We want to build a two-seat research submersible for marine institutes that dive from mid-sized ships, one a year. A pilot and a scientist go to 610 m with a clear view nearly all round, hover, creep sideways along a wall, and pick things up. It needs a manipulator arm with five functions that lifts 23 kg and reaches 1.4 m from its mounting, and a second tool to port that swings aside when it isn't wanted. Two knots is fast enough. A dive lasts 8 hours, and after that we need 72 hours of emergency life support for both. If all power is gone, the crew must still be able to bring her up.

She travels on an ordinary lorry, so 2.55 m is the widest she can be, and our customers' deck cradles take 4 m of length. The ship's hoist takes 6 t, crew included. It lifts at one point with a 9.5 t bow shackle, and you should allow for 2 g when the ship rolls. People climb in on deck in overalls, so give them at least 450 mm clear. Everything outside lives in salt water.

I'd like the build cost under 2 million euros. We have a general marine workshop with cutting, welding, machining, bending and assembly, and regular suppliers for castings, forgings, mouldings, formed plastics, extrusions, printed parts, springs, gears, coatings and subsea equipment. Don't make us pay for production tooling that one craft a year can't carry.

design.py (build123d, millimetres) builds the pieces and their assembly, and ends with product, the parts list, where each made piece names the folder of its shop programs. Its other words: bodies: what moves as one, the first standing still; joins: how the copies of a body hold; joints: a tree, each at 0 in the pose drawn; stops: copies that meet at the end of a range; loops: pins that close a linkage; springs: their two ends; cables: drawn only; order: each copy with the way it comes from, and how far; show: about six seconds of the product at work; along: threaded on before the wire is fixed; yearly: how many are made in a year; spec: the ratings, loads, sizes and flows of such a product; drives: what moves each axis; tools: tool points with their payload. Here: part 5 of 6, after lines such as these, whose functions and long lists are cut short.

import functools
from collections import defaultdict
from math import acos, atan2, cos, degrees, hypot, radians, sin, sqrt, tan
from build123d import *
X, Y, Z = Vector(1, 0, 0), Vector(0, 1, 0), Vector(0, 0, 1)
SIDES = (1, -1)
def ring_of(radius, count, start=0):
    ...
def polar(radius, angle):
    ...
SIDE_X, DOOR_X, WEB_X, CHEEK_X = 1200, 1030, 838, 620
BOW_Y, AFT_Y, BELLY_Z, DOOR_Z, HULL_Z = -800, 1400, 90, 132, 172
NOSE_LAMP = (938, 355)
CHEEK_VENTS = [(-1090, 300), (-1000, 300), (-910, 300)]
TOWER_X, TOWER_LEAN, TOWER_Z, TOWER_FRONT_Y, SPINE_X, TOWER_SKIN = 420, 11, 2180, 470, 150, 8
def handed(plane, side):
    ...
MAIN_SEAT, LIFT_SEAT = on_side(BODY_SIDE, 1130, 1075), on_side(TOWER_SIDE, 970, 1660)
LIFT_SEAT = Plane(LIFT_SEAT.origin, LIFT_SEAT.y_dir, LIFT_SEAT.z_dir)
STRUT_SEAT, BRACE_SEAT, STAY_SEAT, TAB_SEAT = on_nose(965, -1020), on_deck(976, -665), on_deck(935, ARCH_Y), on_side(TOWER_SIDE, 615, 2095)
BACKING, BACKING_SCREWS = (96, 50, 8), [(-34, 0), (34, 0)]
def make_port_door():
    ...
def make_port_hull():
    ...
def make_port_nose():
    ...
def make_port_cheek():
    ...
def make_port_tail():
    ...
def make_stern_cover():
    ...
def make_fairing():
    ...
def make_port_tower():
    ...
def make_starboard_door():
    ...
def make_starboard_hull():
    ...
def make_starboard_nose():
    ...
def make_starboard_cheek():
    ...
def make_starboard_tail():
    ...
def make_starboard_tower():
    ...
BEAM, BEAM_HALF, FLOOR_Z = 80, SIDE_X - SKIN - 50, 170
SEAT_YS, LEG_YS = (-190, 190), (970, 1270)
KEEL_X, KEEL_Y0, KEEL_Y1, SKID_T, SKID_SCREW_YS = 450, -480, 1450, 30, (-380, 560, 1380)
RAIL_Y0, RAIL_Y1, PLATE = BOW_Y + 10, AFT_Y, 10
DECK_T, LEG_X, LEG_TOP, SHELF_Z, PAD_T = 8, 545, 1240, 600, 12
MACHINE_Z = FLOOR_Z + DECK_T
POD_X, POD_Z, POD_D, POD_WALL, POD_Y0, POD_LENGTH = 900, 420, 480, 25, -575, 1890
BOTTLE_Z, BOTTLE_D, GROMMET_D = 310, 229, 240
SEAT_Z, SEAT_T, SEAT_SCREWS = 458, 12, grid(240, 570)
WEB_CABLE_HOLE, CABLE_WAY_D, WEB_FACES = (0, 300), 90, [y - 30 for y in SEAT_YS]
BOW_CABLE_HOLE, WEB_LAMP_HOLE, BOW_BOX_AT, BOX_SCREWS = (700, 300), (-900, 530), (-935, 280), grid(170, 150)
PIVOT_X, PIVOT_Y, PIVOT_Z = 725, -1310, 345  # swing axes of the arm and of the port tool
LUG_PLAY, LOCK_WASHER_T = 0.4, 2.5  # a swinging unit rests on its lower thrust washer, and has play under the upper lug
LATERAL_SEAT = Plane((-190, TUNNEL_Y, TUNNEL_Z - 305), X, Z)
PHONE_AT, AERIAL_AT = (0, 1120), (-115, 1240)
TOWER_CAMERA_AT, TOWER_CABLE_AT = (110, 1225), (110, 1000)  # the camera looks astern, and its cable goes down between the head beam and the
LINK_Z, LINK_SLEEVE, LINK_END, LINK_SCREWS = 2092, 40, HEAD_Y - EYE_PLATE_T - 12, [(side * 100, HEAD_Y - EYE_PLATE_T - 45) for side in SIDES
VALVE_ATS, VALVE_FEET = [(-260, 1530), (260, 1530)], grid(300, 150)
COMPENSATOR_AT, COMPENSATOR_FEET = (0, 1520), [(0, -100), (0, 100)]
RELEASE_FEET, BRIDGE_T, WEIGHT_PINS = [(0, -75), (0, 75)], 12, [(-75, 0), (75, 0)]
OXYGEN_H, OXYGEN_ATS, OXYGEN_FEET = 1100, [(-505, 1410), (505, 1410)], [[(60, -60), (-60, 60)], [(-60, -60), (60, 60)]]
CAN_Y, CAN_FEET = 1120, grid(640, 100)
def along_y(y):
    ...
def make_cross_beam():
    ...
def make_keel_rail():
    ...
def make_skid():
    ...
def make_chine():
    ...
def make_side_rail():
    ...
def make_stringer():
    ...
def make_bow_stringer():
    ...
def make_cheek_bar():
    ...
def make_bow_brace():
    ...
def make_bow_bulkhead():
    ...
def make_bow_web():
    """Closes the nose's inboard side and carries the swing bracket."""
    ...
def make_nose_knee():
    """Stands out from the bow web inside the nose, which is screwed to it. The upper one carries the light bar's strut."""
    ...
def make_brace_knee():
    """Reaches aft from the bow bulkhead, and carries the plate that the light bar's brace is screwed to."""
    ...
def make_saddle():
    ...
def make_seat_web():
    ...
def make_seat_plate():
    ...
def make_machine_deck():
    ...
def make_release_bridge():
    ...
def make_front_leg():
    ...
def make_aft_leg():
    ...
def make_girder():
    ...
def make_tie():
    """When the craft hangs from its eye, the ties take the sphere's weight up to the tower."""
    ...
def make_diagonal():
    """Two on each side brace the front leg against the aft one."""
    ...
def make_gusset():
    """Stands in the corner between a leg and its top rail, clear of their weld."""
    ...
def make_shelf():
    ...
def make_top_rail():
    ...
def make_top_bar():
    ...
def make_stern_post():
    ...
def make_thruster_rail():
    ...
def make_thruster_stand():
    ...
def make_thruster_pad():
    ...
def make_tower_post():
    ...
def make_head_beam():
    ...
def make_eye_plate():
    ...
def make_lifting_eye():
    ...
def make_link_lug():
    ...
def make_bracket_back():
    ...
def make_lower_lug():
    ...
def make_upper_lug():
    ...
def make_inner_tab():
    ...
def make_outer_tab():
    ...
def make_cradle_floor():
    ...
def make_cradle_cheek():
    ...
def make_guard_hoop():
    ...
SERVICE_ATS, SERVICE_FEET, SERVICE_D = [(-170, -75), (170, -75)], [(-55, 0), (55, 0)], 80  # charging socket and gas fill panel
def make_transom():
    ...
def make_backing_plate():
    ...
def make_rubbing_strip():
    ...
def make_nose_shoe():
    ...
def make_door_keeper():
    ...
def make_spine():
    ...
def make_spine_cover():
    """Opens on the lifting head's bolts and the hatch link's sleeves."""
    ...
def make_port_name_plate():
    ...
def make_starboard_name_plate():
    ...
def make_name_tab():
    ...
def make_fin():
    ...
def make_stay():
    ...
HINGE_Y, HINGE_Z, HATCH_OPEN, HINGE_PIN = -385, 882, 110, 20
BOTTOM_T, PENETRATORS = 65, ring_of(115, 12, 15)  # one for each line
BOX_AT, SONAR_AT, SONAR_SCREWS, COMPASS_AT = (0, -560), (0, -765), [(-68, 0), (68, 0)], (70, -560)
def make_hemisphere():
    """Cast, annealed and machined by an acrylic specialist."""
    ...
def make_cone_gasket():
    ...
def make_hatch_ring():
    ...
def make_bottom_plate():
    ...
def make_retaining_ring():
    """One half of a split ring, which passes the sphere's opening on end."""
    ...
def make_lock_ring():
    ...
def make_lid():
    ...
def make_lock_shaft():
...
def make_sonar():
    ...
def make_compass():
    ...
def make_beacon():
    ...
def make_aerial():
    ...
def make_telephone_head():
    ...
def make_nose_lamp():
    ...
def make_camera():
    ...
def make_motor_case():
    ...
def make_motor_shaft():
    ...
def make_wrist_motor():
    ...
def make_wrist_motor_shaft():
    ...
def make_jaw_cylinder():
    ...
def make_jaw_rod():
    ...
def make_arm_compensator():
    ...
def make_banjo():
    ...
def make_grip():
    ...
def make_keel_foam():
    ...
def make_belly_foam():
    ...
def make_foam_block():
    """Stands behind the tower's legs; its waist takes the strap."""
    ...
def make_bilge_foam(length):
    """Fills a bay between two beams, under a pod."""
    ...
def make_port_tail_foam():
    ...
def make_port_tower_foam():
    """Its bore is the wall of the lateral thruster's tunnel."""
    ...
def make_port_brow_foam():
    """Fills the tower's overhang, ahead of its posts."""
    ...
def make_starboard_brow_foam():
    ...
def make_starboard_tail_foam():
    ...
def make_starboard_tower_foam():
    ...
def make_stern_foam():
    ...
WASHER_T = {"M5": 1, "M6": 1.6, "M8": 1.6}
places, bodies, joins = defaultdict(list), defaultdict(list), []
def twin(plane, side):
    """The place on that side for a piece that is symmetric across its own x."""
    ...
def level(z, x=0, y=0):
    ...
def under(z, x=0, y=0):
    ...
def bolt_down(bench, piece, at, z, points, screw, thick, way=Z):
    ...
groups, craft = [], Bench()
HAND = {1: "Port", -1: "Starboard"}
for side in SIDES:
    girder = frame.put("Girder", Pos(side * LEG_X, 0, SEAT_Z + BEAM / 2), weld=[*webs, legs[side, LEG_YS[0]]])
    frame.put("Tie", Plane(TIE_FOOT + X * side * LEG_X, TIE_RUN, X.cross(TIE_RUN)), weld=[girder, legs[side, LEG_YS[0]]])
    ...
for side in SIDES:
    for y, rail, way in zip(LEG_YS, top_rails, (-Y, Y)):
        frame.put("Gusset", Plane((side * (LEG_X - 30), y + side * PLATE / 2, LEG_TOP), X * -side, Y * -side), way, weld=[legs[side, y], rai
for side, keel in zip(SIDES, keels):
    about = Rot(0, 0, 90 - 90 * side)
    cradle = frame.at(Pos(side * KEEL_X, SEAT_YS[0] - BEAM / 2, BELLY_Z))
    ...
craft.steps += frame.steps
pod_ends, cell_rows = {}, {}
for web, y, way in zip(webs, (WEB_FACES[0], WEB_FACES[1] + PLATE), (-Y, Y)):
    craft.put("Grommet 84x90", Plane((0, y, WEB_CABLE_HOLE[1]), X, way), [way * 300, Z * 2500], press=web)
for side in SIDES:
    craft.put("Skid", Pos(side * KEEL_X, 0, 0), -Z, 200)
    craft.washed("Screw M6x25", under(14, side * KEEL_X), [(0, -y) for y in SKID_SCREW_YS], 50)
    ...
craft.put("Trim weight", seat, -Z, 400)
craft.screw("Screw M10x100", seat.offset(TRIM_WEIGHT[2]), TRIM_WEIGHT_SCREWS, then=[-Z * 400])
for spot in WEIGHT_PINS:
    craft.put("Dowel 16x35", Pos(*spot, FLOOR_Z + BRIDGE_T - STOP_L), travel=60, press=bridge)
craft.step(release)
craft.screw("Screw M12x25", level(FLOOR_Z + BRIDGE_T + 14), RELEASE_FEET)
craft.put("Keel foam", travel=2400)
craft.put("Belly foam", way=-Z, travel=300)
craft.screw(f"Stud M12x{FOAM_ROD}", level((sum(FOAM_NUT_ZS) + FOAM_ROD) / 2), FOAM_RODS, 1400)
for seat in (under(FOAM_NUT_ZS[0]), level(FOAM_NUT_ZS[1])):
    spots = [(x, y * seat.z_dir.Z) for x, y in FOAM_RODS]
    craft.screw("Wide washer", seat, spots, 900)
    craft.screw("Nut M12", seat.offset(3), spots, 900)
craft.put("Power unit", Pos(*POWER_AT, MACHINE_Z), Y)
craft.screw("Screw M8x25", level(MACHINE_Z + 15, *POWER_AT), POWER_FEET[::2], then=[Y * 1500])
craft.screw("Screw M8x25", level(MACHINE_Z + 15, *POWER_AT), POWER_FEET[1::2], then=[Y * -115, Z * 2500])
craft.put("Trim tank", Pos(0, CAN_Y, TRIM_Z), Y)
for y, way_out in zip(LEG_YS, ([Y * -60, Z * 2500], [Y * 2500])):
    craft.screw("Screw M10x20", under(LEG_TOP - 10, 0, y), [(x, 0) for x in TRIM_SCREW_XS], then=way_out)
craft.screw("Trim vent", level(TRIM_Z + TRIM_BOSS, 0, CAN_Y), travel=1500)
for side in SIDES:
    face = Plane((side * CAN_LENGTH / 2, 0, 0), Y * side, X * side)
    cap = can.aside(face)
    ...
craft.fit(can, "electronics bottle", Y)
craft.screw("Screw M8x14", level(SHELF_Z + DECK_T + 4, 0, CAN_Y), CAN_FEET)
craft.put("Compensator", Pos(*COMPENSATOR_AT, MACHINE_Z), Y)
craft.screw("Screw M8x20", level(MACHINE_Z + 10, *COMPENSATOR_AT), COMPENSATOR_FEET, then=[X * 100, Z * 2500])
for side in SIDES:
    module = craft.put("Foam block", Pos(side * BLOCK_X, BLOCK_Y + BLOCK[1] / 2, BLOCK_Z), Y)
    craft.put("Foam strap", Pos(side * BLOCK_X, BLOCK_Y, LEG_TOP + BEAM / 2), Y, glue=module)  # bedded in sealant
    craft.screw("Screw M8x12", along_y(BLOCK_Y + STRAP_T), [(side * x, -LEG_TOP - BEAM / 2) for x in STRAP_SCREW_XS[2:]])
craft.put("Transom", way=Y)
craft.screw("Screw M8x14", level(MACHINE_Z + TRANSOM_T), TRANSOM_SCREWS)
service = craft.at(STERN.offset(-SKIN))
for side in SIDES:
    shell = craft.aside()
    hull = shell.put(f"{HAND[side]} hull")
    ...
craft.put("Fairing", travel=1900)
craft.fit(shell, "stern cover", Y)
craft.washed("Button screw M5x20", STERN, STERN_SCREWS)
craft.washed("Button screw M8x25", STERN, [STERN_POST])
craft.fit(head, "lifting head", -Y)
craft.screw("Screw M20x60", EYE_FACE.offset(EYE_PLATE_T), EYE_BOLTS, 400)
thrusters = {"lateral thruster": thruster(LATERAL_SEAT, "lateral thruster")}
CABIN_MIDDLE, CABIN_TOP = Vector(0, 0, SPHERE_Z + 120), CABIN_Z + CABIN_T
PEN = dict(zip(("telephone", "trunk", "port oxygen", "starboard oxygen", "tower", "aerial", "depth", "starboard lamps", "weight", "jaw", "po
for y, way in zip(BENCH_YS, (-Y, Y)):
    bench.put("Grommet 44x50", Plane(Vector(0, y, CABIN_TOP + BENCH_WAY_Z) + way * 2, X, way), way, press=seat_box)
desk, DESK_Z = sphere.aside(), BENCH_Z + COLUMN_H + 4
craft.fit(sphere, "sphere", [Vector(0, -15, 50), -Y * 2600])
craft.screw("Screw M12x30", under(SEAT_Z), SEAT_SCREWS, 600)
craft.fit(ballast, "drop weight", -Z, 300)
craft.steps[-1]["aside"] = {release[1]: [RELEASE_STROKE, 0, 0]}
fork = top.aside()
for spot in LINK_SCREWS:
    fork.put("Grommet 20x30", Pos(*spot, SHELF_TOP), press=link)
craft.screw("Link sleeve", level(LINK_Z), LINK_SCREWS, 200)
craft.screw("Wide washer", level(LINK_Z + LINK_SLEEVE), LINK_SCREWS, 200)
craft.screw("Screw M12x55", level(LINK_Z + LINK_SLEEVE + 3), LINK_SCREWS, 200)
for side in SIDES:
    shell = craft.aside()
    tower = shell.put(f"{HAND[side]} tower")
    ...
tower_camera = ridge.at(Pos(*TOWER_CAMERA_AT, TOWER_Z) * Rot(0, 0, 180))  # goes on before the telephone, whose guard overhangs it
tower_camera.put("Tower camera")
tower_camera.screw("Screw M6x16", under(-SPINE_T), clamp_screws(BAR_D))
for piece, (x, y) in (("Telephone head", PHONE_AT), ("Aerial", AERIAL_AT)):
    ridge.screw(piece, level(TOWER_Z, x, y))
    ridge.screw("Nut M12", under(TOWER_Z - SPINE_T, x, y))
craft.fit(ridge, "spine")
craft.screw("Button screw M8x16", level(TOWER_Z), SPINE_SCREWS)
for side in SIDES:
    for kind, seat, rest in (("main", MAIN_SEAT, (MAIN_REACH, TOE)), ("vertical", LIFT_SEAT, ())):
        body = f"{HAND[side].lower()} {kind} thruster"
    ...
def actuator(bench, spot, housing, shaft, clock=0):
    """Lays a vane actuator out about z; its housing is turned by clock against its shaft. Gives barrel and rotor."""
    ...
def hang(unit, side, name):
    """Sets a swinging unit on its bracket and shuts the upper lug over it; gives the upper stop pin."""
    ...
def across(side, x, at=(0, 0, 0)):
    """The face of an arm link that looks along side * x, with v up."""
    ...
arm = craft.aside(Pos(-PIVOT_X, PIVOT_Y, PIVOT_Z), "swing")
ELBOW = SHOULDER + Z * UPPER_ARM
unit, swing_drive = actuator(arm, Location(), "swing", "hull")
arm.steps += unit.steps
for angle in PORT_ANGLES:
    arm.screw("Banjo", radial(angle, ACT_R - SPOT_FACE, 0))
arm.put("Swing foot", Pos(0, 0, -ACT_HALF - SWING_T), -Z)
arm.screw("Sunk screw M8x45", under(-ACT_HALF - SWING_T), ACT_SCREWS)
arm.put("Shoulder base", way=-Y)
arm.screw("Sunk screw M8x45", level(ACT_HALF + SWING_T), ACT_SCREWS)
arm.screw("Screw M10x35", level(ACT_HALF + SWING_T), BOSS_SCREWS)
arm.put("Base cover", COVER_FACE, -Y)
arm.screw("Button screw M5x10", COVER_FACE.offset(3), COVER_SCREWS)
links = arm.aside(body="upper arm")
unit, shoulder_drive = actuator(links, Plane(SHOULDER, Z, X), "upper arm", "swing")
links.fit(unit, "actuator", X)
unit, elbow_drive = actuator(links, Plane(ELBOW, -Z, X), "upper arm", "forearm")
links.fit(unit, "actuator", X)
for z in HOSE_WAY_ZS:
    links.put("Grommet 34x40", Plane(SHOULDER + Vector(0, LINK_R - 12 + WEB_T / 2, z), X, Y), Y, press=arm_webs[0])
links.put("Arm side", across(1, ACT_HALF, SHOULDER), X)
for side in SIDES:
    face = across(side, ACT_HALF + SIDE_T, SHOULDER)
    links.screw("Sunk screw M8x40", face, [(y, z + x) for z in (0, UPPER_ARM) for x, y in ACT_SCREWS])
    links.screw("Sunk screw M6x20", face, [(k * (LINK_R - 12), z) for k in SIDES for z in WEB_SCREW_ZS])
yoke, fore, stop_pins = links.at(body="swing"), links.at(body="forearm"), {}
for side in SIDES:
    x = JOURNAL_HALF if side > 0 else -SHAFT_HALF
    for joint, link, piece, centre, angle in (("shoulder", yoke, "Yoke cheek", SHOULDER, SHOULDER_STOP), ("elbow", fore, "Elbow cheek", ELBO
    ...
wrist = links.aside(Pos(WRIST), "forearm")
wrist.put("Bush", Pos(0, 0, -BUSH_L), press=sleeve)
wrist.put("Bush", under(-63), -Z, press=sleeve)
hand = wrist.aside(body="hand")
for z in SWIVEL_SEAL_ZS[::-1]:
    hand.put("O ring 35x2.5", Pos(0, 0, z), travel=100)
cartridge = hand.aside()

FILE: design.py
jaw_drive = [cartridge.lay("Jaw cylinder", Pos(0, 0, PALM_END)), cartridge.lay("Jaw rod", body="jaw rod")]
cartridge.step(jaw_drive)
cartridge.screw("O ring 7x2", level(PALM_END + CYLINDER_L + 5.4), JAW_PORTS, 30)
hand.fit(cartridge, "jaw cylinder", -Z)
fork = hand.put("Finger fork", way=-Z)
hand.screw("Screw M6x20", under(PALM_END - 10), FORK_SCREWS, 80)
fingers = []
for side in SIDES:
    spot = Plane((side * FINGER_PIVOT[0], side * FINGER_T / 2, FINGER_PIVOT[1]), X * side, -Y * side)
    fingers.append(hand.put("Finger", spot, X * side, body=f"finger {len(fingers) + 1}"))
    hand.put("Dowel 10x50", along_y(-25).shift_origin((side * FINGER_PIVOT[0], -25, FINGER_PIVOT[1])), Y, press=fork)
hand.put("Dowel 8x28", along_y(-14).shift_origin((0, -14, JAW_PIN_Z)), Y, body="jaw rod", press=jaw_drive[1])
wrist.fit(hand, "hand", -Z)
wrist.put("Wrist collar", Pos(0, 0, 0.1), body="hand")
wrist.at(body="hand").screw("Set screw M6x12", radial(0, DIMPLE_R + 12, SET_SCREW_Z))
wrist.put("Wrist plate")
wrist.screw("Screw M8x35", level(WRIST_T), SLEEVE_SCREWS)
wrist_drive = [wrist.lay("Wrist motor", Pos(0, 0, WRIST_T)), wrist.lay("Wrist motor shaft", Pos(0, 0, WRIST_T), "hand")]
wrist.step(wrist_drive)
wrist.screw("Screw M8x25", level(WRIST_T + 10), WRIST_MOTOR_SCREWS, 160)
forearm = wrist.put("Forearm", Pos(0, 0, WRIST_T))
wrist.put("Grommet 24x30", Plane((JAW_HOSE_WAY[0], FOREARM / 2, WRIST_T + JAW_HOSE_WAY[1]), X, Y), Y, press=forearm)
wrist.screw("Screw M5x30", under(0), WRIST_SCREWS, 140)
links.fit(wrist, "forearm", -Y)
for side in SIDES:
    fore.screw("Screw M8x40", across(side, SHAFT_HALF, ELBOW), [(side * y, z) for y, z in CHEEK_SCREWS])
arm.fit(links, "arm links")
arm.screw("Screw M10x110", under(-ACT_HALF - SWING_T), [(x, -y) for x, y in YOKE_SCREWS])
stop_pins["arm swing"] = hang(arm, -1, "arm")

# Port tool
tool = craft.aside(Pos(PIVOT_X, PIVOT_Y, PIVOT_Z) * Rot(0, 0, TOOL_ANGLE), "tool")
tool_beam = tool.put("Tool beam")
tool.put("Tool end", Plane((-TOOL_END, 0, 0), -Y, -X), -X, weld=tool_beam)
unit, tool_drive = actuator(tool, Rot(0, 0, -TOOL_ANGLE - 90), "tool", "hull", TOOL_ANGLE + 270)
tool.fit(unit, "actuator", X)
for plane in (under(-ACT_HALF), level(ACT_HALF)):
    tool_plate = tool.put("Tool plate", plane, plane.z_dir)
    tool.screw("Sunk screw M8x45", plane.offset(SWING_T), ACT_SCREWS)
    tool.screw("Sunk screw M8x25", plane.offset(SWING_T), TOOL_SCREWS)
bolt_down(tool, "Check block", CHECK_AT, ACT_HALF + SWING_T, CHECK_FEET, "Screw M6x20", 6)
tool.screw("Tool plug", level(ACT_HALF), [(PLUG_X, 0)])
stop_pins["tool swing"] = hang(tool, 1, "tool")

# Light bar
rail = craft.aside()
bar = rail.put("Bar", Pos(0, BAR_Y, BAR_Z))
for side in SIDES:
    hand_of = lambda v: Vector(side * v.X, v.Y, v.Z)
    down, slope = hand_of(-HEAD_WAY), hand_of(BRACE_WAY)
    tee = rail.put("Head tee", Plane(hand_of(STRUT_HEAD), (0, down.Y, down.Z), X * side), X * side, weld=bar)
    stub = rail.put("Bar extension", Plane((side * (BAR_HALF - 100), BAR_Y, BAR_Z), Y, X * side), X * side, weld=bar)
    rail.put("Lamp bracket", Pos(side * LAMP_X, 0, 0), weld=stub)
    strut = rail.put("Strut", Plane(hand_of(STRUT_PATH[0]), STRUT_WAY, STRUT_WAY.cross(hand_of(HEAD_WAY))), down, weld=tee)
    knot = rail.put("Brace tee", Plane(hand_of(BRACE_HEAD), STRUT_WAY * slope.dot(STRUT_WAY) - slope, -STRUT_WAY), -STRUT_WAY, weld=strut)
    rail.put("Strut base", twin(STRUT_SEAT, side), -STRUT_WAY, weld=strut)
    brace = rail.put("Brace", Plane(hand_of(BRACE_FOOT) + slope * BRACE_ENDS[0], z_dir=slope), -slope, weld=knot)
    rail.put("Brace base", twin(BRACE_SEAT, side), -slope, weld=brace)
    rail.put("Tube plug", Plane((side * BAR_END, BAR_Y, BAR_Z), Y, X * side), X * side, press=stub)


def clamp_on(spot, bore, piece):
    """Clamps a lamp or a camera to a tube that runs along the spot's x; gives the place of its cable."""
    clamp, half = rail.at(spot), bore / 2 + 8 + CLAMP_GAP / 2
    kind, screw = ("Bar clamp", "Screw M6x80") if bore == BAR_D else ("Brace clamp", "Screw M6x55")
    clamp.put(kind, level(0), Z, 200)
    clamp.put(kind, under(0), -Z, 60)
    clamp.put(piece, level(half), Z, 200)
    clamp.washed(screw, under(-half), clamp_screws(bore))
    return clamp.at(level(half))


altimeter = clamp_on(Pos(ALTIMETER_X, BAR_Y, BAR_Z) * Rot(180, 0, 0), BAR_D, "Altimeter")
bar_units = [clamp_on(Pos(x, BAR_Y, BAR_Z) * Rot(dip, 0, 0), BAR_D, piece) for piece, x, dip in (("Bar lamp", -290, 15), ("Camera", 370, 28), ("Bar lamp", 730, 12))]
brace_units = {}
for side in SIDES:
    spot = Plane(BRACE_FOOT + BRACE_WAY * 330, BRACE_WAY, BRACE_WAY.cross(Vector(-1, 0, 0.9)).normalized())
    brace_units[side] = clamp_on(twin(spot, side), BRACE_D, "Brace lamp")
    lamp = rail.at(Pos(side * LAMP_X, 0, 0) * LAMP_SEAT.location)
    lamp.step([lamp.lay("Lamp socket"), lamp.lay("Lamp reflector")])
    lamp.screw("Screw M6x16", under(-4), [(-22, 0), (22, 0)])
craft.fit(rail, "light bar", [Z * 40, Vector(0, -1200, 900)])
for side in SIDES:
    for seat in (STRUT_SEAT, BRACE_SEAT):
        craft.screw("Screw M8x25", twin(seat, side).offset(6), BACKING_SCREWS)
ties = [craft.lay("Cable tie", Pos(x, BAR_Y, BAR_Z)) for x in TIE_XS]
craft.steps.append({"put": ties, "in_place": "tied"})
joins += [[tie, bar, "tie"] for tie in ties]


# ---------------------------------------------------------------- cables, hoses and pipes
cables = []
RUBBER, GREEN, ORANGE, PIPE = "black rubber", "#12875a plastic", "#d9641c plastic", "stainless steel"


def lead(d, finish, *route, bend=4):
    """A cable through way points, with its corners rounded to bend diameters. A name among them changes the body."""
    body, spots = "hull", []
    for item in route:
        if isinstance(item, str):
            body = item
        else:
            spots.append((body, Vector(item)))
    runs = [b - a for (_, a), (_, b) in zip(spots, spots[1:])]
    legs = [0, *(bend * d * tan(radians(a.get_angle(b)) / 2) for a, b in zip(runs, runs[1:])), 0]
    through = []
    for k, run in enumerate(runs):
        way, spare = run.normalized(), run.length - legs[k] - legs[k + 1]
        share = 1 if spare > 0 else run.length / (legs[k] + legs[k + 1])
        through.append([spots[k][0], list(spots[k][1] + way * legs[k] * share), list(way)])
        if spare > 2 or not (legs[k] and legs[k + 1]):
            through.append([spots[k + 1][0], list(spots[k + 1][1] - way * legs[k + 1] * share), list(way)])
    cables.append({"d": d, "finish": finish, "through": through})


def on(side, *points):
    return [Vector(side * p[0], p[1], p[2]) for p in map(tuple, points)]


def shifted(by, *points):
    return [Vector(p) + by for p in points]


# Batteries: ten in series in each pod; fuse and contactor sit on its aft cap
for side in SIDES:
    cells, inner = cell_rows[side], pod_ends[side].at(Plane((0, 0, 0), -X, -Z)).point
    (fuse_x, fuse_y), (relay_x, relay_y), (_, plug_y) = POD_FUSE_AT, POD_CONTACTOR_AT, POD_PLUG
    for k, (a, b) in enumerate(zip(cells, cells[1:])):
        lead(12, ORANGE, *shifted(Vector(110 * (-1) ** k, 0, -7), a + Y * 10, b - Y * 10))
    lead(12, RUBBER, cells[0] + Vector(-100, 0, -7), cells[0] + Vector(0, 0, 12), inner(0, -112, 150), inner(relay_x + 12, relay_y + 12, 110), inner(relay_x + 12, relay_y + 12, 67), bend=3.2)
    lead(12, ORANGE, cells[-1] + Vector(-110, 10, -7), cells[-1] + Vector(-110, 100, -7), inner(fuse_x + 24, fuse_y, 90), inner(fuse_x + 24, fuse_y, 40), bend=3.2)
    lead(12, ORANGE, inner(fuse_x - 24, fuse_y, 40), inner(fuse_x - 24, fuse_y, 110), inner(relay_x + 12, relay_y - 12, 110), inner(relay_x + 12, relay_y - 12, 67), bend=3.2)
    for finish, dy in ((ORANGE, -12), (RUBBER, 12)):
        lead(12, finish, inner(relay_x - 12, relay_y + dy, 67), inner(relay_x - 12, relay_y + dy, 125 + dy), inner(dy / 2, plug_y, 125 + dy), inner(dy / 2, plug_y, 0), bend=3.2)
    lead(4, RUBBER, inner(relay_x, relay_y - 28, 30), inner(relay_x, plug_y + 10, 30), inner(-5, plug_y + 10, 30), inner(-5, plug_y + 10, 0))  # coil
    lead(4, RUBBER, inner(CATALYST_AT[0], CATALYST_AT[1] - 25, 30), inner(CATALYST_AT[0], plug_y + 10, 30), inner(5, plug_y + 10, 30), inner(5, plug_y + 10, 0))

# Electronics bottle: its power connectors lead to the pump's motor and the pods, the others to the cabin, the valve packs and the charging socket
PACK_TOP, PACK_Y, TAIL_Y = MACHINE_Z + 220, VALVE_ATS[0][1], AFT_Y + 150
lane = lambda plug, x, z, dy=0: [plug, Vector(x, plug.Y + dy, plug.Z), Vector(x, plug.Y + dy, z)]
lead(28, ORANGE, *lane(can_power[0], 445, 480), (300, 1090, 480), (130, 1090, 480), bend=3.1)
for side, start in ((-1, [*lane(can_power[1], 445, 560), (-330, 1120, 560), (-405, 1400, 500)]), (1, [*lane(can_power[2], 445, 570), (405, 1400, 570)])):
    plug = pod_ends[side].point(*POD_PLUG, POD_CAP_T + POWER_L)
    lead(28, ORANGE, *start, *on(side, (405, TAIL_Y, 475), (760, TAIL_Y, 475), (POD_X, TAIL_Y, plug.Z)), plug, bend=3.1)
lead(10, RUBBER, *lane(can_plugs[2], 400, 500), (330, 1330, 500), (300, 1450, 470), (300, 1450, PACK_TOP))
lead(10, RUBBER, *lane(can_plugs[1], 400, 525), (340, 1300, 525), (-170, 1380, 470), (-170, 1450, 460), (-170, 1450, PACK_TOP))
charger = service.point(*SERVICE_ATS[0], -50)
lead(12, ORANGE, *lane(can_plugs[3], 400, 580, 22), (charger.X, 1500, 580), charger - Y * 70, charger)
CAP_FACE = CAN_LENGTH / 2 - 18
inside = lambda plug, x=CAP_FACE, dz=0: Vector(x, plug.Y, plug.Z + dz)
part = lambda at, height, dx=0: Vector(at[0] + dx, CAN_Y + at[1], CAN_Z + CHASSIS_Z + height)
STUD_X = CAN_LENGTH / 2 + CAN_CAP_T - POD_CAP_T
for plug, dx in zip(can_power[1:], (5, 25)):
    lead(12, ORANGE, inside(plug, STUD_X, 7), part(FUSE_AT, 46, dx))
lead(12, ORANGE, part(FUSE_AT, 40, -22), part(FUSE_AT, 110, -22), part(CONTACTOR_AT, 110, -15), part(CONTACTOR_AT, 67, -15), bend=3.2)
lead(12, ORANGE, inside(can_power[0], CONTACTOR_AT[0] + 20, 7), inside(can_power[0], STUD_X, 7))
lead(12, RUBBER, inside(can_power[0], STUD_X, -7), inside(can_power[0], 187, -7), inside(can_power[2], 187, -7), inside(can_power[2], STUD_X, -7), bend=3.1)  # the return, with its branches
lead(12, RUBBER, inside(can_power[1], 193, -7), inside(can_power[1], STUD_X, -7))
lead(6, ORANGE, inside(can_plugs[3]), inside(can_plugs[3], 190), part(FUSE_AT, 40, 33))
lead(6, RUBBER, inside(can_plugs[3], dz=-6), inside(can_plugs[3], 200, -6), *shifted(Y * 10, inside(can_power[2], 200, -7), inside(can_power[2], STUD_X, -7)))
lead(4, ORANGE, part(FUSE_AT, 25, -38), part((CONVERTER_AT[0] + 42, FUSE_AT[1]), 25))
lead(4, RUBBER, inside(can_power[1], 181, -7), part((CONVERTER_AT[0] + 42, 8), 35))
lead(8, RUBBER, inside(can_plugs[0]), inside(can_plugs[0], 40), part(CONVERTER_AT, 60, 20))
lead(4, RUBBER, inside(can_plugs[0], dz=-6), inside(can_plugs[0], CONTACTOR_AT[0] + 10, -6), part(CONTACTOR_AT, 67, 10))  # the stop button's loop feeds the contactor's coil
for plug in can_power[1:]:  # the battery switch feeds the pods' contactors
    lead(3, RUBBER, inside(can_plugs[0], dz=6), inside(can_plugs[0], 205, 6), inside(plug, 205, 14), inside(plug, STUD_X, 14))
for at, plug in zip(BOARD_ATS, can_plugs[1:]):
    lead(4, RUBBER, part((CONVERTER_AT[0] - 42, at[1]), 30), part(at, 30, 55), part(at, 8, 55))
    lead(6, RUBBER, inside(plug, dz=6), inside(plug, -120, 20), part(at, 50), part(at, 8))

# Lines into the cabin pass the keel foam and the seat webs, and each enters by its own gland in the bottom plate
PLATE_Z, WAY_Z, RISER_Y = SEAT_Z + SEAT_T, WEB_CABLE_HOLE[1], 905


def keel_way(line, x, z):
    """From a gland aft to the machinery's front."""
    return [(*PEN[line], PLATE_Z - 45 * ("oxygen" not in line)), (*PEN[line], WAY_Z + z + 20 * (PEN[line][1] < 90)), (x, 135, WAY_Z + z), (x, RISER_Y, WAY_Z + z)]


lead(16, RUBBER, (*PEN["trunk"], PLATE_Z - 45), (*PEN["trunk"], 365), (18, 95, 335), (18, 190, 320), (18, RISER_Y + 10, 320), (60, RISER_Y + 10, 560), (400, 1020, 560), *lane(can_plugs[0], 400, 660, -28)[::-1], bend=3.1)
RISER = [(0, RISER_Y, 1340), (0, 955, 1400), (0, 955, 1740)]
lead(10, RUBBER, *keel_way("tower", -4, 22), *RISER, (80, 870, 1840), (100, 480, 2050), (130, 410, 2050), (390, 200, 2055), (390, -200, 2055), (170, BOX_AT[1], 2065), (110, BOX_AT[1], 2065))
for line, dx, z, at in (("telephone", -16, 10, PHONE_AT), ("aerial", -26, 20, AERIAL_AT)):
    lead(6, RUBBER, *keel_way(line, dx, z), *shifted(X * dx, *RISER[:2]), (dx - 140, 955, 1700), (dx - 140, 1000, 1850), (dx - 130, 1020, 2040), (at[0], 1060, 2085), (*at, 2100), (*at, TOWER_Z - 18))
lead(8, RUBBER, (-60, BOX_AT[1] - 115, 2060), (-60, SONAR_AT[1] + 70, 2058), (-30, SONAR_AT[1] + 46, 2058))
lead(8, RUBBER, tower_camera.point(0, 115, 45), (*TOWER_CABLE_AT, TOWER_Z + 45), (*TOWER_CABLE_AT, 1825), (112, 880, 1830), (112, 480, 2062), (130, 410, 2062), (390, 200, 2067), (390, -200, 2067), (170, BOX_AT[1], 2077), (110, BOX_AT[1], 2077), bend=5)
filler = service.at(Pos(*SERVICE_ATS[1], -40))
for side, (x, y) in zip((-1, 1), OXYGEN_ATS):
    valve = Vector(x, y, MACHINE_Z + OXYGEN_H)
    lead(6, PIPE, *keel_way(f"{HAND[side].lower()} oxygen", 24 * side, -4), *on(side, (60, RISER_Y, 420), (496, 925, 420), (496, 1030, 420), (496, 1030, 440), (492, 1160, 560), (492, 1160, 1000), (492, 1325, 1000), (492, 1325, valve.Z - 20)), valve + Vector(-6 * side, -17, -20))
    lead(6, PIPE, filler.point(-12 * side, 12, 0), filler.point(-12 * side, 12, -30), (side * 444, 1610, 585), (side * 444, 1478, 585), (side * 444, 1478, valve.Z - 20), valve + Vector(-12 * side, 13, -20))
    lead(6, PIPE, *on(side, (KEEL_X - 50, -607, BOTTLE_Z), (300, -607, BOTTLE_Z), (20, -330, 282), (20, RISER_Y, 282), (465, RISER_Y, 282), (465, 1290, 282), (415, 1340, 300), (415, PACK_Y - 30, 300), (390, PACK_Y - 30, 300)), bend=3.5)
    # Blowing air ends under the soft tank's rim, and the vent valve's lead runs over its top
    to_tail = lambda dy, z: on(side, (340, 1600 + dy, PACK_TOP), (340, 1600 + dy, z + 90), (450, TAIL_Y + dy - 15, z + 40), (560, TAIL_Y + dy - 15, z), (700, TAIL_Y + dy - 15, z))
    lead(10, "#2a62b8 plastic", *to_tail(-12, 370), *on(side, (648, 1370, 370), (648, 1200, 370), (650, 1200, 440)))
    lead(5, RUBBER, *to_tail(-24, 440), *on(side, (650, 1380, 440), (650, 1300, 560), (790, 1285, 674), (POD_X + VENT_AT[0], 1270, 686), (POD_X + VENT_AT[0], TANK_Y + 410, TANK_TOP + 5), (POD_X + VENT_AT[0], TANK_Y + 24, TANK_TOP + 12)))
for d, finish, x in ((6, PIPE, 45), (6, RUBBER, 25)):  # trim tank: air, and its flood valve's coil
    lead(d, finish, (120 + x, PACK_Y - 45, PACK_TOP), (120 + x, PACK_Y - 45, 520), (x, 1340, 560), (x, 1340, TRIM_Z), (x, CAN_Y + 170, TRIM_Z))
lead(6, RUBBER, (145, PACK_Y - 25, PACK_TOP), (145, PACK_Y - 25, 535), (105, 1430, 560), (5, 1340, 590), (5, 1340, LEG_TOP - 16), (5, CAN_Y + 75, LEG_TOP - 16), (5, CAN_Y + 75, LEG_TOP + 45), (0, CAN_Y + 22, LEG_TOP + 45))  # its vent's coil
lead(6, PIPE, filler.point(0, -22, 0), filler.point(0, -22, -30), (-170, 1600, 450), (-170, 1600, PACK_TOP))  # air fill
lead(6, PIPE, *on(-1, (150, 1612, PACK_TOP), (150, 1612, 430)), (150, 1612, 430), (150, 1612, PACK_TOP))  # joins the packs' high-pressure sides
for line, side in (("air", 1), ("jaw", -1)):  # bottle pressure to its gauge; the hand pump's oil to the jaw's opening line
    lead(6, PIPE, *keel_way(line, 8 * side, -16 + 6 * side), *on(side, (60, RISER_Y, 260), (480, RISER_Y + 12, 260), (480, 1290, 260), (415, 1340, 270), (415, PACK_Y, 270), (390, PACK_Y, 270)), bend=3.5)
lead(6, PIPE, (*PEN["weight"], PLATE_Z - 45), (*PEN["weight"], 290), (0, -20, 290), (0, -20, FLOOR_Z + BRIDGE_T + 70))

# Cabin: the lines run aft under the floor, and behind the rear panel into the consoles
BEHIND, PANEL_Z = 475, PANEL_WAY[1]


def under_floor(line, x, dz, height):
    """From a gland to behind the rear panel."""
    return [(*PEN[line], PLATE_Z + BOTTOM_T), (*PEN[line], height), (x, FLOOR_WAY_Y - dz / 2, height), (x, FLOOR_WAY_Y - dz / 2, PANEL_Z + dz), (x, BEHIND, PANEL_Z + dz)]


def under_bench(start, x, dz):
    """From between the seats to behind the rear panel."""
    z = CABIN_TOP + BENCH_WAY_Z
    return [*start, (x, 160, z + dz), (x, 250, z + dz), (x, 360, PANEL_Z + 22 + dz), (x, BEHIND, PANEL_Z + 22 + dz)]


def into_console(side, slot, y=SWITCH_Y):
    """From behind the rear panel to the underside of a unit on a console; slot 0 is the middle of the bundle."""
    dx, dz = polar(15 * (slot > 0), 60 * slot)
    return on(side, (CONSOLE_X + dx, BEHIND, CONSOLE_Z + dz), (CONSOLE_X + dx, y + dz, CONSOLE_Z + dz), (CONSOLE_X + dx, y + dz, CONSOLE_Z + CONSOLE / 2))


lead(16, RUBBER, *under_floor("trunk", 22, -20, 640), *into_console(1, 0), bend=3.1)
lead(10, RUBBER, *under_floor("tower", -22, -20, 640), *into_console(-1, 0), bend=3.2)
for side, radio, gas, gauge, (x, z) in zip(SIDES, ("telephone", "aerial"), ("air", "depth"), (GAUGES[3], GAUGES[1]), RESERVE_ATS[::-1]):
    lead(12, RUBBER, *under_floor(f"{HAND[side].lower()} lamps", 32 * side, -2, 670), *into_console(side, 5), bend=3.2)
    lead(6, RUBBER, *under_floor(radio, 32 * side, 14, 690), *into_console(side, 1, RADIO_Y))
    lead(5, RUBBER, *on(side, *((CONSOLE_X, y, CONSOLE_Z + dz) for y, dz in ((SWITCH_Y + 20, CONSOLE / 2), (SWITCH_Y + 20, 45), (RADIO_Y - 10, 45), (RADIO_Y - 10, CONSOLE / 2)))))
    lead(6, PIPE, *under_floor(gas, 6 * side, -32, 625), (gauge[0], BEHIND, 900), (gauge[0], BEHIND, gauge[1]), (gauge[0], PANEL_Y + 14, gauge[1]))
    lead(8, RUBBER, (x + 110 * side, BEHIND, z - 100), (side * CONSOLE_X, BEHIND, z - 100), *into_console(side, 2))
    # Oxygen: hull stop valve, oxygen panel, and its bottle's gauge
    x, y = PEN[f"{HAND[side].lower()} oxygen"]
    lead(6, PIPE, (x, y + 18, PLATE_Z + BOTTOM_T + 25), (x, y + 70, PLATE_Z + BOTTOM_T + 25), *on(side, (48, 230, 625), (48, FLOOR_WAY_Y, 625), (48, FLOOR_WAY_Y, 880), (24, PANEL_Y - 16, 960), (24, PANEL_Y - 16, OXYGEN_PANEL_AT[1] - 78)))
    lead(6, PIPE, *on(side, (18, PANEL_Y - 16, OXYGEN_PANEL_AT[1] + 78), (18, PANEL_Y - 16, GAUGES[2][1]), (GAUGES[2][0] - 50, PANEL_Y - 16, GAUGES[2][1])), bend=3.2)
lead(12, RUBBER, *into_console(1, 3)[::-1], (200, BEHIND + 20, CONSOLE_Z), (-200, BEHIND + 20, CONSOLE_Z), *into_console(-1, 3), bend=3.2)
lead(5, RUBBER, (METER_AT[0], PANEL_Y + 14, METER_AT[1]), (METER_AT[0], BEHIND, METER_AT[1]), (-CONSOLE_X + 40, BEHIND, METER_AT[1] - 50), *into_console(-1, 6))
SCRUBBER_X, COMPUTER_Y, WAY_HEIGHT = CABIN_UNITS[0][0] + 110, CABIN_UNITS[2][1] + 65, CABIN_TOP + BENCH_WAY_Z
lead(6, "#12875a plastic", (SCRUBBER_X, 60, WAY_HEIGHT + 14), (0, 60, WAY_HEIGHT + 14), (0, 262, WAY_HEIGHT + 14), (0, 262, 900), (0, PANEL_Y - 30, 960), (0, PANEL_Y - 30, OXYGEN_PANEL_AT[1] - 78))  # metered oxygen to the scrubber's outlet
lead(6, RUBBER, *under_bench([(SCRUBBER_X, 30, WAY_HEIGHT), (-12, 30, WAY_HEIGHT)], -12, 0), *into_console(-1, 4))
lead(10, RUBBER, *under_bench([(0, COMPUTER_Y, WAY_HEIGHT - 6)], 0, -6), *into_console(1, 4))
lead(5, RUBBER, *under_bench([(0, COLUMN_Y + STOP_Y, DESK_Z - 35), (0, COLUMN_Y + STOP_Y, 1000), (12, COLUMN_Y - 10, 960), (12, COLUMN_Y - 10, WAY_HEIGHT)], 12, 0), *into_console(1, 6))  # stop button
lead(5, RUBBER, (0, COMPUTER_Y, WAY_HEIGHT + 12), (0, COLUMN_Y + 8, WAY_HEIGHT + 12), (0, COLUMN_Y + 8, 960), (0, COLUMN_Y + JOYSTICK_Y, 1000), (0, COLUMN_Y + JOYSTICK_Y, DESK_Z - 50))
for line, dy, z in (("weight", -5, 30), ("jaw", 5, 50)):
    lead(6, PIPE, (*PEN[line], PLATE_Z + BOTTOM_T), (*PEN[line], 660 + dy), (OIL_WAY[0], OIL_WAY[1] + dy, 660 + dy), (OIL_WAY[0], OIL_WAY[1] + dy, CABIN_TOP + z), (PUMP_AT[0] - 28, PUMP_AT[1] + 25, CABIN_TOP + z), bend=3.2)

# Oil: pump to valve packs, and a pair of hoses and a leak line to each thruster. Where they pass the frame they wear a chafing sleeve
for side in SIDES:
    for y, z in ((1244, 345), (1242, 300)):
        lead(18, RUBBER, (side * 150, y, z), (side * 150, 1300, z), (side * 200, 1380, z), (side * 200, PACK_Y - 100, z), bend=3)
lead(10, RUBBER, (0, 1245, 328), (0, 1330, 328), (0, 1380, 300), (0, COMPENSATOR_AT[1] - 85, 300))

for name, (unit, _) in thrusters.items():
    side = -1 if name.startswith("starboard") else 1
    for d, shift in ((11, Y * 6.5), (11, Y * -6.5), (6, Vector(8, 0, 8))):
        pod = lambda x: unit.point(x, 0, PEDESTAL_Z)
        if "main" in name:
            seat = handed(MAIN_SEAT, side)
            start, run = (350, 1470, 430), [*on(side, (350, 1330, 440), (470, 1215, 520), (474, 1215, 900), (450, 1130, 980)), seat.offset(-165).origin, seat.offset(20).origin]
        elif "vertical" in name:
            seat = handed(LIFT_SEAT, side)
            start, run = (325, 1490, 520), [*on(side, (325, 1330, 520), (452, 1232, 560), (452, 1232, 900), (475, 1130, 1150), (475, 1135, 1360), (300, 1135, 1360), (245, 1080, 1385), (230, 1080, 1470), (195, 1040, 1520)), seat.offset(-180).origin, seat.offset(-100).origin]
        else:
            start, run = (250, 1470, 440), [(250, 1330, 440), (-300, 1290, 520), (-410, 1200, 555), (-410, 1200, 900), (-410, 1270, 1175), (-190, 1270, 1175), LATERAL_SEAT.origin]
        foot = on(side, (start[0], start[1], PACK_TOP), (start[0], start[1], start[2] + 15))
        lead(d, RUBBER, *shifted(shift, *foot, *run, pod(33 - shift.dot(unit.way(X)))), bend=3.2)

# Bow: a sleeved bundle of hoses runs through each pontoon, and a trunk feeds each junction box
WINDOW_Z, BOX_TOP, BOX_X = 470, BOW_BOX_AT[1] + 110, WEB_X - PLATE - 85
for side in SIDES:
    lead(28 if side < 0 else 18, RUBBER, *on(side, (300, 1600, PACK_TOP), (300, 1600, 500), (450, TAIL_Y + 10, 470), (560, TAIL_Y, 410), (740, TAIL_Y, 410), (660, 1370, 290), (660, -640, 290), (BOW_CABLE_HOLE[0], -760, 300), (700, -900, 300), (700, -1024, 380), (700, -1024, WINDOW_Z)), bend=3)
    lead(12, RUBBER, *((*PEN[f"{HAND[side].lower()} lamps"], z) for z in (PLATE_Z - 45, 312)), *on(side, (8, -160, 312), (8, -420, 312), (250, -800, 240), (540, *CHEEK_VENTS[1]), (BOX_X, *CHEEK_VENTS[1])))
    lead(8, RUBBER, *on(side, (785, WEB_LAMP_HOLE[0], BOX_TOP), (785, *WEB_LAMP_HOLE), (875, *WEB_LAMP_HOLE), (885, -1110, 525), (NOSE_LAMP[0], -1160, 480), (NOSE_LAMP[0], -1190, NOSE_LAMP[1]), (NOSE_LAMP[0], -1260, NOSE_LAMP[1])))


def up_strut(x, y, offset):
    """From the junction box, out of the window and up the strut."""
    return [(x, y, BOX_TOP), (x, y, 700), *shifted(Vector(offset), STRUT_FOOT + STRUT_WAY * 230, STRUT_KNEE, STRUT_HEAD - HEAD_WAY * 75)]


socket = lambda unit, d, length, back=0: unit.point(0, length / 2 + back, 12 + d / 2)
for side in SIDES:
    lamp = LAMP_SEAT.from_local_coords((LAMP_X - 46, 0, 35))
    lead(12, RUBBER, *on(side, *up_strut(780, -1016, (-14, -26, -22)), (900, BAR_Y + 10, BAR_Z - 50), (990, BAR_Y + 70, BAR_Z - 20), lamp + Vector(-70, -20, -120), lamp - X * 70, lamp))
    lead(8, RUBBER, *on(side, (765, -1011, BOX_TOP), (765, -1011, 690), (800, -930, 760)), socket(brace_units[side], 76, 120, 60), socket(brace_units[side], 76, 120))
under_bar = lambda k, *xs: [(x, BAR_Y + BAR_CABLES[k][0], BAR_Z + BAR_CABLES[k][1]) for x in xs]
lead(12, GREEN, *on(-1, *up_strut(765, -1027, (-32, -18, -18))), *under_bar(0, -760, 170), (270, BAR_Y + 50, BAR_Z - 50), socket(bar_units[1], 66, 230, 70) - X * 70, socket(bar_units[1], 66, 230, 70), socket(bar_units[1], 66, 230))
lead(12, GREEN, *up_strut(765, -1027, (-20, -75, -70)), *under_bar(1, 770, -100), (-190, BAR_Y + 60, BAR_Z - 50), socket(bar_units[0], 76, 140, 70) + X * 70, socket(bar_units[0], 76, 140, 70), socket(bar_units[0], 76, 140))
lead(10, RUBBER, *up_strut(780, -1036, (-36, 0, 0)), (770, BAR_Y + 90, BAR_Z - 20), socket(bar_units[2], 76, 140, 70), socket(bar_units[2], 76, 140))
lead(6, RUBBER, *up_strut(750, -1036, (-46, 10, 10)), (700, BAR_Y + 60, BAR_Z - 110), altimeter.point(110, 0, 80), altimeter.point(36, 0, 80))

# Arm: eleven hoses leave the sleeve and arch over to it with slack for every joint
port = lambda centre, angle, r, up=1: Vector(centre) + Vector(0, r * sin(radians(angle)), up * r * cos(radians(angle)))
on_arm = lambda *points: [arm.point(p) for p in points]


def arch(k):
    x, y = -668 - 19 * (k // 2), -1032 + 11 * (k % 2)
    return [Vector(-700 + 4 * (2 - k // 2), -1024 + 8 * (k % 2) - 4, WINDOW_Z), Vector(x, y, 545), Vector(x, y, 700), Vector(x + 10, y - 70, 850 + 10 * (k % 2)), Vector(x + 50, y - 220, 850 + 10 * (k % 2))]


for k, angle in enumerate(PORT_ANGLES):  # from their banjos the swing's hoses hug the barrel, clear of the bracket, and rise in front
    z, banjo = 40 + 10 * k, polar(ACT_R + 8, angle)
    hug = [(*polar(97, way), z) for way in (-35, 0)][:2 * k]
    lead(8, RUBBER, *arch(k), "swing", *on_arm((72 + 12 * k, -108, 330), (72 + 12 * k, -115, z), *hug, (*banjo, z), (*banjo, 10)), bend=3.5)
lead(6, RUBBER, (-716, -1024, WINDOW_Z), (-754, -1043, 545), (-754, -1043, 720), (-790, -1230, 760), "swing", *on_arm(SHOULDER + Vector(-240, 0, 170), SHOULDER + Vector(-240, 0, 55)), bend=8)  # the compensator holds up the return line
for k, (x, z) in enumerate(ring_of(12, 8)):
    angle, low = PORT_ANGLES[k % 2], SHOULDER + Vector(x, 0, HOSE_WAY_ZS[0] + z)
    entry = [*arch(k + 2), "upper arm", *on_arm(low + Y * 150, low + Y * 30)]
    if k < 2:
        lead(8, RUBBER, *entry, *on_arm(port(SHOULDER, angle, 108), port(SHOULDER, angle, ACT_R - SPOT_FACE)), bend=3.2)
    elif k < 4:
        lead(8, RUBBER, *entry, *on_arm(port(ELBOW, angle, 108, -1), port(ELBOW, angle, ACT_R - SPOT_FACE, -1)), bend=3.2)
    else:
        dx, high = 22 * (k - 5.5), SHOULDER + Vector(x, 0, HOSE_WAY_ZS[1] + z)
        drum = shifted(ELBOW + X * dx, (0, 105, -45), (0, 105, 45), (0, 45, 108), (0, -70, 108), (0, -FOREARM_OFFSET + 20, -20))
        down = wrist.point(dx, 20, WRIST_T + 260)
        if k < 6:
            end = [wrist.point(dx / 2, 10, WRIST_T + 190), wrist.point(dx / 2, 10, WRIST_T + 130)]
        else:
            z_oil, dx = OIL_ZS[k - 6], 9 * (k - 6.5)
            end = [wrist.point(40 + dx, 35, WRIST_T + 130), wrist.point(40 + dx, 35, WRIST_T + 60), wrist.point(40 + dx, 95, WRIST_T + 60), wrist.point(2 * dx, 95, z_oil), wrist.point(0, 65 - SPOT_FACE, z_oil)]
        lead(8, RUBBER, *entry, *on_arm(high + Y * 30, high + Y * 115, *drum[:3]), "forearm", *on_arm(*drum[3:]), down, *end, bend=3.2)

# Port tool: two hoses to the check block, and on from there inside the beam
for k, ((x, _), angle) in enumerate(zip(CHECK_PORTS, PORT_ANGLES)):
    top_z = ACT_HALF + SWING_T + 72
    lead(8, RUBBER, (696 + 9 * k, -1024, WINDOW_Z), (690 + 18 * k, -1024, 680), (660 + 18 * k, -1200, 700), "tool", tool.point(x, 0, top_z + 110), tool.point(x, 0, top_z), bend=7)
    lead(8, RUBBER, "tool", tool.point(x, 0, ACT_HALF + SWING_T), tool.point(x, 0, 10 - 20 * k), tool.point(*polar(96, 180 - angle), 0), tool.point(*polar(ACT_R - SPOT_FACE, 180 - angle), 0), bend=3.2)


def copies(name, piece):
    return [place * piece for place in places[name]]


if __name__ == "__main__":
    assembly = Compound(children=[
        *copies("Keel rail", make_keel_rail()),  # Keel rail
        *copies("Cross beam", make_cross_beam()),  # Cross beam
        *copies("Seat web", make_seat_web()),  # Seat web
        *copies("Release bridge", make_release_bridge()),  # Release bridge
        *copies("Machine deck", make_machine_deck()),  # Machine deck
        *copies("Seat plate", make_seat_plate()),  # Seat plate
        *copies("Front leg", make_front_leg()),  # Front leg
        *copies("Aft leg", make_aft_leg()),  # Aft leg
        *copies("Shelf", make_shelf()),  # Shelf
        *copies("Girder", make_girder()),  # Girder
        *copies("Tie", make_tie()),  # Tie
        *copies("Diagonal", make_diagonal()),  # Diagonal
        *copies("Gusset", make_gusset()),  # Gusset
        *copies("Thruster rail", make_thruster_rail()),  # Thruster rail
        *copies("Thruster pad", make_thruster_pad()),  # Thruster pad
        *copies("Top rail", make_top_rail()),  # Top rail
        *copies("Top bar", make_top_bar()),  # Top bar
        *copies("Stern post", make_stern_post()),  # Stern post
        *copies("Thruster stand", make_thruster_stand()),  # Thruster stand
        *copies("Tower post", make_tower_post()),  # Tower post
        *copies("Head beam", make_head_beam()),  # Head beam
        *copies("Cradle floor", make_cradle_floor()),  # Cradle floor
        *copies("Cradle cheek", make_cradle_cheek()),  # Cradle cheek
        *copies("Chine", make_chine()),  # Chine
        *copies("Bow stringer", make_bow_stringer()),  # Bow stringer
        *copies("Stringer", make_stringer()),  # Stringer
        *copies("Saddle", make_saddle()),  # Saddle
        *copies("Pod clamp", make_pod_clamp()),  # Pod clamp
        *copies("Inner tank post", make_tank_post("Inner tank post")),  # Inner tank post
        *copies("Outer tank post", make_tank_post("Outer tank post")),  # Outer tank post
        *copies("Pod tube", make_pod_tube()),  # Pod tube
        *copies("Side rail", make_side_rail()),  # Side rail
        *copies("Inner tab", make_inner_tab()),  # Inner tab
        *copies("Outer tab", make_outer_tab()),  # Outer tab
        *copies("Bow bulkhead", make_bow_bulkhead()),  # Bow bulkhead
        *copies("Bow web", make_bow_web()),  # Bow web
        *copies("Bow brace", make_bow_brace()),  # Bow brace
        *copies("Nose knee", make_nose_knee()),  # Nose knee
        *copies("Brace knee", make_brace_knee()),  # Brace knee
        *copies("Cheek bar", make_cheek_bar()),  # Cheek bar
        *copies("Bracket back", make_bracket_back()),  # Bracket back
        *copies("Lower lug", make_lower_lug()),  # Lower lug
        *copies("Skid", make_skid()),  # Skid
        *copies("Washer M6", make_ring(6.4, 12, WASHER_T["M6"])),  # Washer M6
        *copies("Anode", make_anode()),  # Anode
        *copies("Battery tray", make_battery_tray()),  # Battery tray
        *copies("Battery", make_battery()),  # Battery
        *copies("Pod cap", make_pod_cap()),  # Pod cap
        *copies("Power cap", make_power_cap()),  # Power cap
        *copies("Cell packing", make_cell_packing()),  # Cell packing
        *copies("Pod contactor", make_contactor()),  # Pod contactor
        *copies("Catalyst", make_catalyst()),  # Catalyst
        *copies("Power connector", make_power_connector()),  # Power connector
        *copies("Cell buffer", make_cell_buffer()),  # Cell buffer
        *copies("Fuse", make_fuse()),  # Fuse
        *copies("Connector", make_connector()),  # Connector
        *copies("Relief valve", make_relief_valve()),  # Relief valve
        *copies("Long bilge foam", make_bilge_foam(LEG_YS[0] - SEAT_YS[1] - BEAM - 10)),  # Long bilge foam
        *copies("Short bilge foam", make_bilge_foam(LEG_YS[1] - LEG_YS[0] - BEAM - 10)),  # Short bilge foam
        *copies("Gas bottle", make_gas_bottle()),  # Gas bottle
        *copies("Bottle valve", make_bottle_valve()),  # Bottle valve
        *copies("Guard hoop", make_guard_hoop()),  # Guard hoop
        *copies("Trim weight", make_trim_weight()),  # Trim weight
        *copies("Release unit", make_release_unit()),  # Release unit
        *copies("Release pin", make_release_pin()),  # Release pin
        *copies("Keel foam", make_keel_foam()),  # Keel foam
        *copies("Belly foam", make_belly_foam()),  # Belly foam
        *copies("Wide washer", make_ring(13, 37, 3)),  # Wide washer
        *copies("Nut M12", make_nut(12)),  # Nut M12
        *copies("Power unit", make_power_unit()),  # Power unit
        *copies("Trim tank", make_trim_tank()),  # Trim tank
        *copies("Trim vent", make_trim_vent()),  # Trim vent
        *copies("Can tube", make_can_tube()),  # Can tube
        *copies("Connector cap", make_connector_cap()),  # Connector cap
        *copies("Chassis", make_chassis()),  # Chassis
        *copies("Contactor", make_contactor()),  # Contactor
        *copies("Converter", make_converter()),  # Converter
        *copies("Board spacer", make_ring(3.2, 6, 6)),  # Board spacer
        *copies("Valve driver", make_valve_driver()),  # Valve driver
        *copies("Can foot", make_can_foot()),  # Can foot
        *copies("Can cap", make_can_cap()),  # Can cap
        *copies("Compensator", make_compensator()),  # Compensator
        *copies("Valve pack", make_valve_pack()),  # Valve pack
        *copies("Oxygen bottle", make_oxygen_bottle()),  # Oxygen bottle
        *copies("Soft tank", make_soft_tank()),  # Soft tank
        *copies("Tank end", make_tank_end()),  # Tank end
        *copies("Tank seal", make_tank_seal()),  # Tank seal
        *copies("Vent valve", make_vent_valve()),  # Vent valve
        *copies("Foam block", make_foam_block()),  # Foam block
        *copies("Foam strap", make_foam_strap()),  # Foam strap
        *copies("Transom", make_transom()),  # Transom
        *copies("Charging socket", make_charging_socket()),  # Charging socket
        *copies("Fill panel", make_fill_panel()),  # Fill panel
        *copies("Port hull", make_port_hull()),  # Port hull
        *copies("Backing plate", make_backing_plate()),  # Backing plate
        *copies("Junction box", make_junction_box()),  # Junction box
        *copies("Port cheek", make_port_cheek()),  # Port cheek
        *copies("Port nose", make_port_nose()),  # Port nose
        *copies("Nose lamp", make_nose_lamp()),  # Nose lamp
        *copies("Port tail", make_port_tail()),  # Port tail
        *copies("Port tail foam", make_port_tail_foam()),  # Port tail foam
        *copies("Washer M8", make_ring(8.4, 16, WASHER_T["M8"])),  # Washer M8
        *copies("Port door", make_port_door()),  # Port door
        *copies("Rubbing strip", make_rubbing_strip()),  # Rubbing strip
        *copies("Door keeper", make_door_keeper()),  # Door keeper
        *copies("Nose shoe", make_nose_shoe()),  # Nose shoe
        *copies("Starboard hull", make_starboard_hull()),  # Starboard hull
        *copies("Starboard cheek", make_starboard_cheek()),  # Starboard cheek
        *copies("Starboard nose", make_starboard_nose()),  # Starboard nose
        *copies("Starboard tail", make_starboard_tail()),  # Starboard tail
        *copies("Starboard tail foam", make_starboard_tail_foam()),  # Starboard tail foam
        *copies("Starboard door", make_starboard_door()),  # Starboard door
        *copies("Fairing", make_fairing()),  # Fairing
        *copies("Stern cover", make_stern_cover()),  # Stern cover
        *copies("Stern foam", make_stern_foam()),  # Stern foam
        *copies("Washer M5", make_ring(5.3, 10, WASHER_T["M5"])),  # Washer M5
        *copies("Eye plate", make_eye_plate()),  # Eye plate
        *copies("Lifting eye", make_lifting_eye()),  # Lifting eye
        *copies("Link lug", make_link_lug()),  # Link lug
        *copies("Thruster pod", make_thruster_pod()),  # Thruster pod
        *copies("Pedestal", make_pedestal()),  # Pedestal
        *copies("Thruster foot", make_thruster_foot()),  # Thruster foot
        *copies("Duct stay", make_duct_stay()),  # Duct stay
        *copies("Propeller shaft", make_propeller_shaft()),  # Propeller shaft
        *copies("Bearing spacer", make_bearing_spacer()),  # Bearing spacer
        *copies("Bearing inner ring", make_ring(25, 33.6, 15)),  # Bearing inner ring
        *copies("Bearing outer ring", make_ring(33.7, 52, 15)),  # Bearing outer ring
        *copies("Seal retainer", make_seal_retainer()),  # Seal retainer
        *copies("Lip seal", make_ring(24.8, 38.2, 7)),  # Lip seal
        *copies("Motor case", make_motor_case()),  # Motor case
        *copies("Motor shaft", make_motor_shaft()),  # Motor shaft
        *copies("Pod nose", make_pod_nose()),  # Pod nose
        *copies("Duct", make_duct()),  # Duct
        *copies("Duct sleeve", make_ring(8.4, FERRULE_D, FERRULE_L)),  # Duct sleeve
        *copies("Key", make_key()),  # Key
        *copies("Propeller hub", make_propeller_hub()),  # Propeller hub
        *copies("Blade", make_blade()),  # Blade
        *copies("Propeller cap", make_propeller_cap()),  # Propeller cap
        *copies("Hemisphere", make_hemisphere()),  # Hemisphere
        *copies("Cone gasket", make_cone_gasket()),  # Cone gasket
        *copies("Bottom plate", make_bottom_plate()),  # Bottom plate
        *copies("Penetrator", make_penetrator()),  # Penetrator
        *copies("Pipe gland", make_penetrator()),  # Pipe gland
        *copies("Hull stop valve", make_hull_stop_valve()),  # Hull stop valve
        *copies("Retaining ring", make_retaining_ring()),  # Retaining ring
        *copies("Floor post", make_floor_post()),  # Floor post
        *copies("Cabin floor", make_cabin_floor()),  # Cabin floor
        *copies("Starboard floor", make_starboard_floor()),  # Starboard floor
        *copies("Scrubber", make_cabin_unit()),  # Scrubber
        *copies("Spare absorbent", make_cabin_unit()),  # Spare absorbent
        *copies("Emergency battery", make_cabin_unit()),  # Emergency battery
        *copies("Computer", make_computer()),  # Computer
        *copies("Hand pump", make_hand_pump()),  # Hand pump
        *copies("Bench", make_bench()),  # Bench
        *copies("Console column", make_console_column()),  # Console column
        *copies("Column foot", make_column_foot()),  # Column foot
        *copies("Console lid", make_console_lid()),  # Console lid
        *copies("Joystick", make_joystick()),  # Joystick
        *copies("Stop button", make_stop_button()),  # Stop button
        *copies("Rear panel", make_rear_panel()),  # Rear panel
        *copies("Panel wing", make_panel_wing()),  # Panel wing
        *copies("Side console", make_side_console()),  # Side console
        *copies("Console end", make_console_end()),  # Console end
        *copies("Console foot", make_console_foot()),  # Console foot
        *copies("Panel post", make_panel_post()),  # Panel post
        *copies("Panel rib", make_panel_rib()),  # Panel rib
        *copies("Panel tether", make_panel_tether()),  # Panel tether
        *copies("Tether sleeve", make_ring(*TETHER_SLEEVE)),  # Tether sleeve
        *copies("Tether washer", make_ring(6.4, 18, WASHER_T["M6"])),  # Tether washer
        *copies("Switch panel", make_switch_panel()),  # Switch panel
        *copies("Breathing set", make_breathing_set()),  # Breathing set
        *copies("Gauge", make_gauge()),  # Gauge
        *copies("Meter", make_gauge()),  # Meter
        *copies("Oxygen panel", make_oxygen_panel()),  # Oxygen panel
        *copies("Radio", make_radio()),  # Radio
        *copies("Telephone set", make_radio()),  # Telephone set
        *copies("Nut M6", make_nut(6)),  # Nut M6
        *copies("Nut M10", make_nut(10)),  # Nut M10
        *copies("Seat cushion", make_seat_cushion()),  # Seat cushion
        *copies("Back cushion", make_back_cushion()),  # Back cushion
        *copies("Hatch ring", make_hatch_ring()),  # Hatch ring
        *copies("Lock ring", make_lock_ring()),  # Lock ring
        *copies("Drop weight", make_drop_weight()),  # Drop weight
        *copies("Eye bolt", make_eye_bolt()),  # Eye bolt
        *copies("Lid", make_lid()),  # Lid
        *copies("Hatch valve", make_hatch_valve()),  # Hatch valve
        *copies("Lock shaft", make_lock_shaft()),  # Lock shaft
        *copies("Lock spider", make_lock_spider()),  # Lock spider
        *copies("Lock washer", make_ring(10.5, 30, LOCK_WASHER_T)),  # Lock washer
        *copies("Grip", make_grip()),  # Grip
        *copies("Hatch link", make_hatch_link()),  # Hatch link
        *copies("Link sleeve", make_ring(13, 20, LINK_SLEEVE)),  # Link sleeve
        *copies("Beacon", make_beacon()),  # Beacon
        *copies("Instrument shelf", make_instrument_shelf()),  # Instrument shelf
        *copies("Hinge ear", make_hinge_ear()),  # Hinge ear
        *copies("Catch ear", make_catch_ear()),  # Catch ear
        *copies("Sonar", make_sonar()),  # Sonar
        *copies("Compass", make_compass()),  # Compass
        *copies("Hatch spring", make_hatch_spring()),  # Hatch spring
        *copies("Spring arbor", make_ring(HINGE_PIN + 0.5, 50, ARBOR_L)),  # Spring arbor
        *copies("Lid arm", make_lid_arm()),  # Lid arm
        *copies("Hinge pin", make_hinge_pin()),  # Hinge pin
        *copies("Hinge washer", make_ring(8.4, 24, 2)),  # Hinge washer
        *copies("Plunger body", make_plunger_body()),  # Plunger body
        *copies("Plunger pin", make_plunger_pin()),  # Plunger pin
        *copies("Port tower", make_port_tower()),  # Port tower
        *copies("Port tower foam", make_port_tower_foam()),  # Port tower foam
        *copies("Starboard tower", make_starboard_tower()),  # Starboard tower
        *copies("Starboard tower foam", make_starboard_tower_foam()),  # Starboard tower foam
        *copies("Port brow foam", make_port_brow_foam()),  # Port brow foam
        *copies("Starboard brow foam", make_starboard_brow_foam()),  # Starboard brow foam
        *copies("Spine", make_spine()),  # Spine
        *copies("Spine cover", make_spine_cover()),  # Spine cover
        *copies("Telephone head", make_telephone_head()),  # Telephone head
        *copies("Aerial", make_aerial()),  # Aerial
        *copies("Tower camera", make_camera()),  # Tower camera
        *copies("Toed pedestal", make_toed_pedestal()),  # Toed pedestal
        *copies("Stay", make_stay()),  # Stay
        *copies("Port name plate", make_port_name_plate()),  # Port name plate
        *copies("Name tab", make_name_tab()),  # Name tab
        *copies("Fin", make_fin()),  # Fin
        *copies("Starboard name plate", make_starboard_name_plate()),  # Starboard name plate
        *copies("Rotor", make_rotor()),  # Rotor
        *copies("Vane", make_vane()),  # Vane
        *copies("Vane seal", make_vane_seal()),  # Vane seal
        *copies("Barrel", make_barrel()),  # Barrel
        *copies("Dam", make_dam()),  # Dam
        *copies("Dam seal", make_dam_seal()),  # Dam seal
        *copies("End cap", make_end_cap()),  # End cap
        *copies("Hub seal", make_ring(47, 2 * ROTOR_R, 2.5)),  # Hub seal
        *copies("Bush", make_bush()),  # Bush
        *copies("Long bush", make_long_bush()),  # Long bush
        *copies("Swing foot", make_swing_foot()),  # Swing foot
        *copies("Banjo", make_banjo()),  # Banjo
        *copies("Shoulder base", make_shoulder_base()),  # Shoulder base
        *copies("Swing top", make_swing_top()),  # Swing top
        *copies("Base cover", make_base_cover()),  # Base cover
        *copies("Arm side", make_arm_side()),  # Arm side
        *copies("Arm web", make_arm_web()),  # Arm web
        *copies("Yoke cheek", make_yoke_cheek()),  # Yoke cheek
        *copies("Cheek washer", make_ring(41, 80, JOURNAL_HALF - ACT_HALF - SIDE_T)),  # Cheek washer
        *copies("Hub cap", make_hub_cap()),  # Hub cap
        *copies("Elbow cheek", make_elbow_cheek()),  # Elbow cheek
        *copies("Elbow cap", make_elbow_cap()),  # Elbow cap
        *copies("Shoulder disc", make_shoulder_disc()),  # Shoulder disc
        *copies("Arm compensator", make_arm_compensator()),  # Arm compensator
        *copies("Wrist sleeve", make_wrist_sleeve()),  # Wrist sleeve
        *copies("Wrist spindle", make_wrist_spindle()),  # Wrist spindle
        *copies("Jaw cylinder", make_jaw_cylinder()),  # Jaw cylinder
        *copies("Jaw rod", make_jaw_rod()),  # Jaw rod
        *copies("Finger fork", make_finger_fork()),  # Finger fork
        *copies("Finger", make_finger()),  # Finger
        *copies("Wrist collar", make_wrist_collar()),  # Wrist collar
        *copies("Wrist plate", make_wrist_plate()),  # Wrist plate
        *copies("Wrist motor", make_wrist_motor()),  # Wrist motor
        *copies("Wrist motor shaft", make_wrist_motor_shaft()),  # Wrist motor shaft
        *copies("Forearm", make_forearm()),  # Forearm
        *copies("Thrust washer", make_thrust_washer()),  # Thrust washer
        *copies("Upper lug", make_upper_lug()),  # Upper lug
        *copies("Tool beam", make_tool_beam()),  # Tool beam
        *copies("Tool end", make_tool_end()),  # Tool end
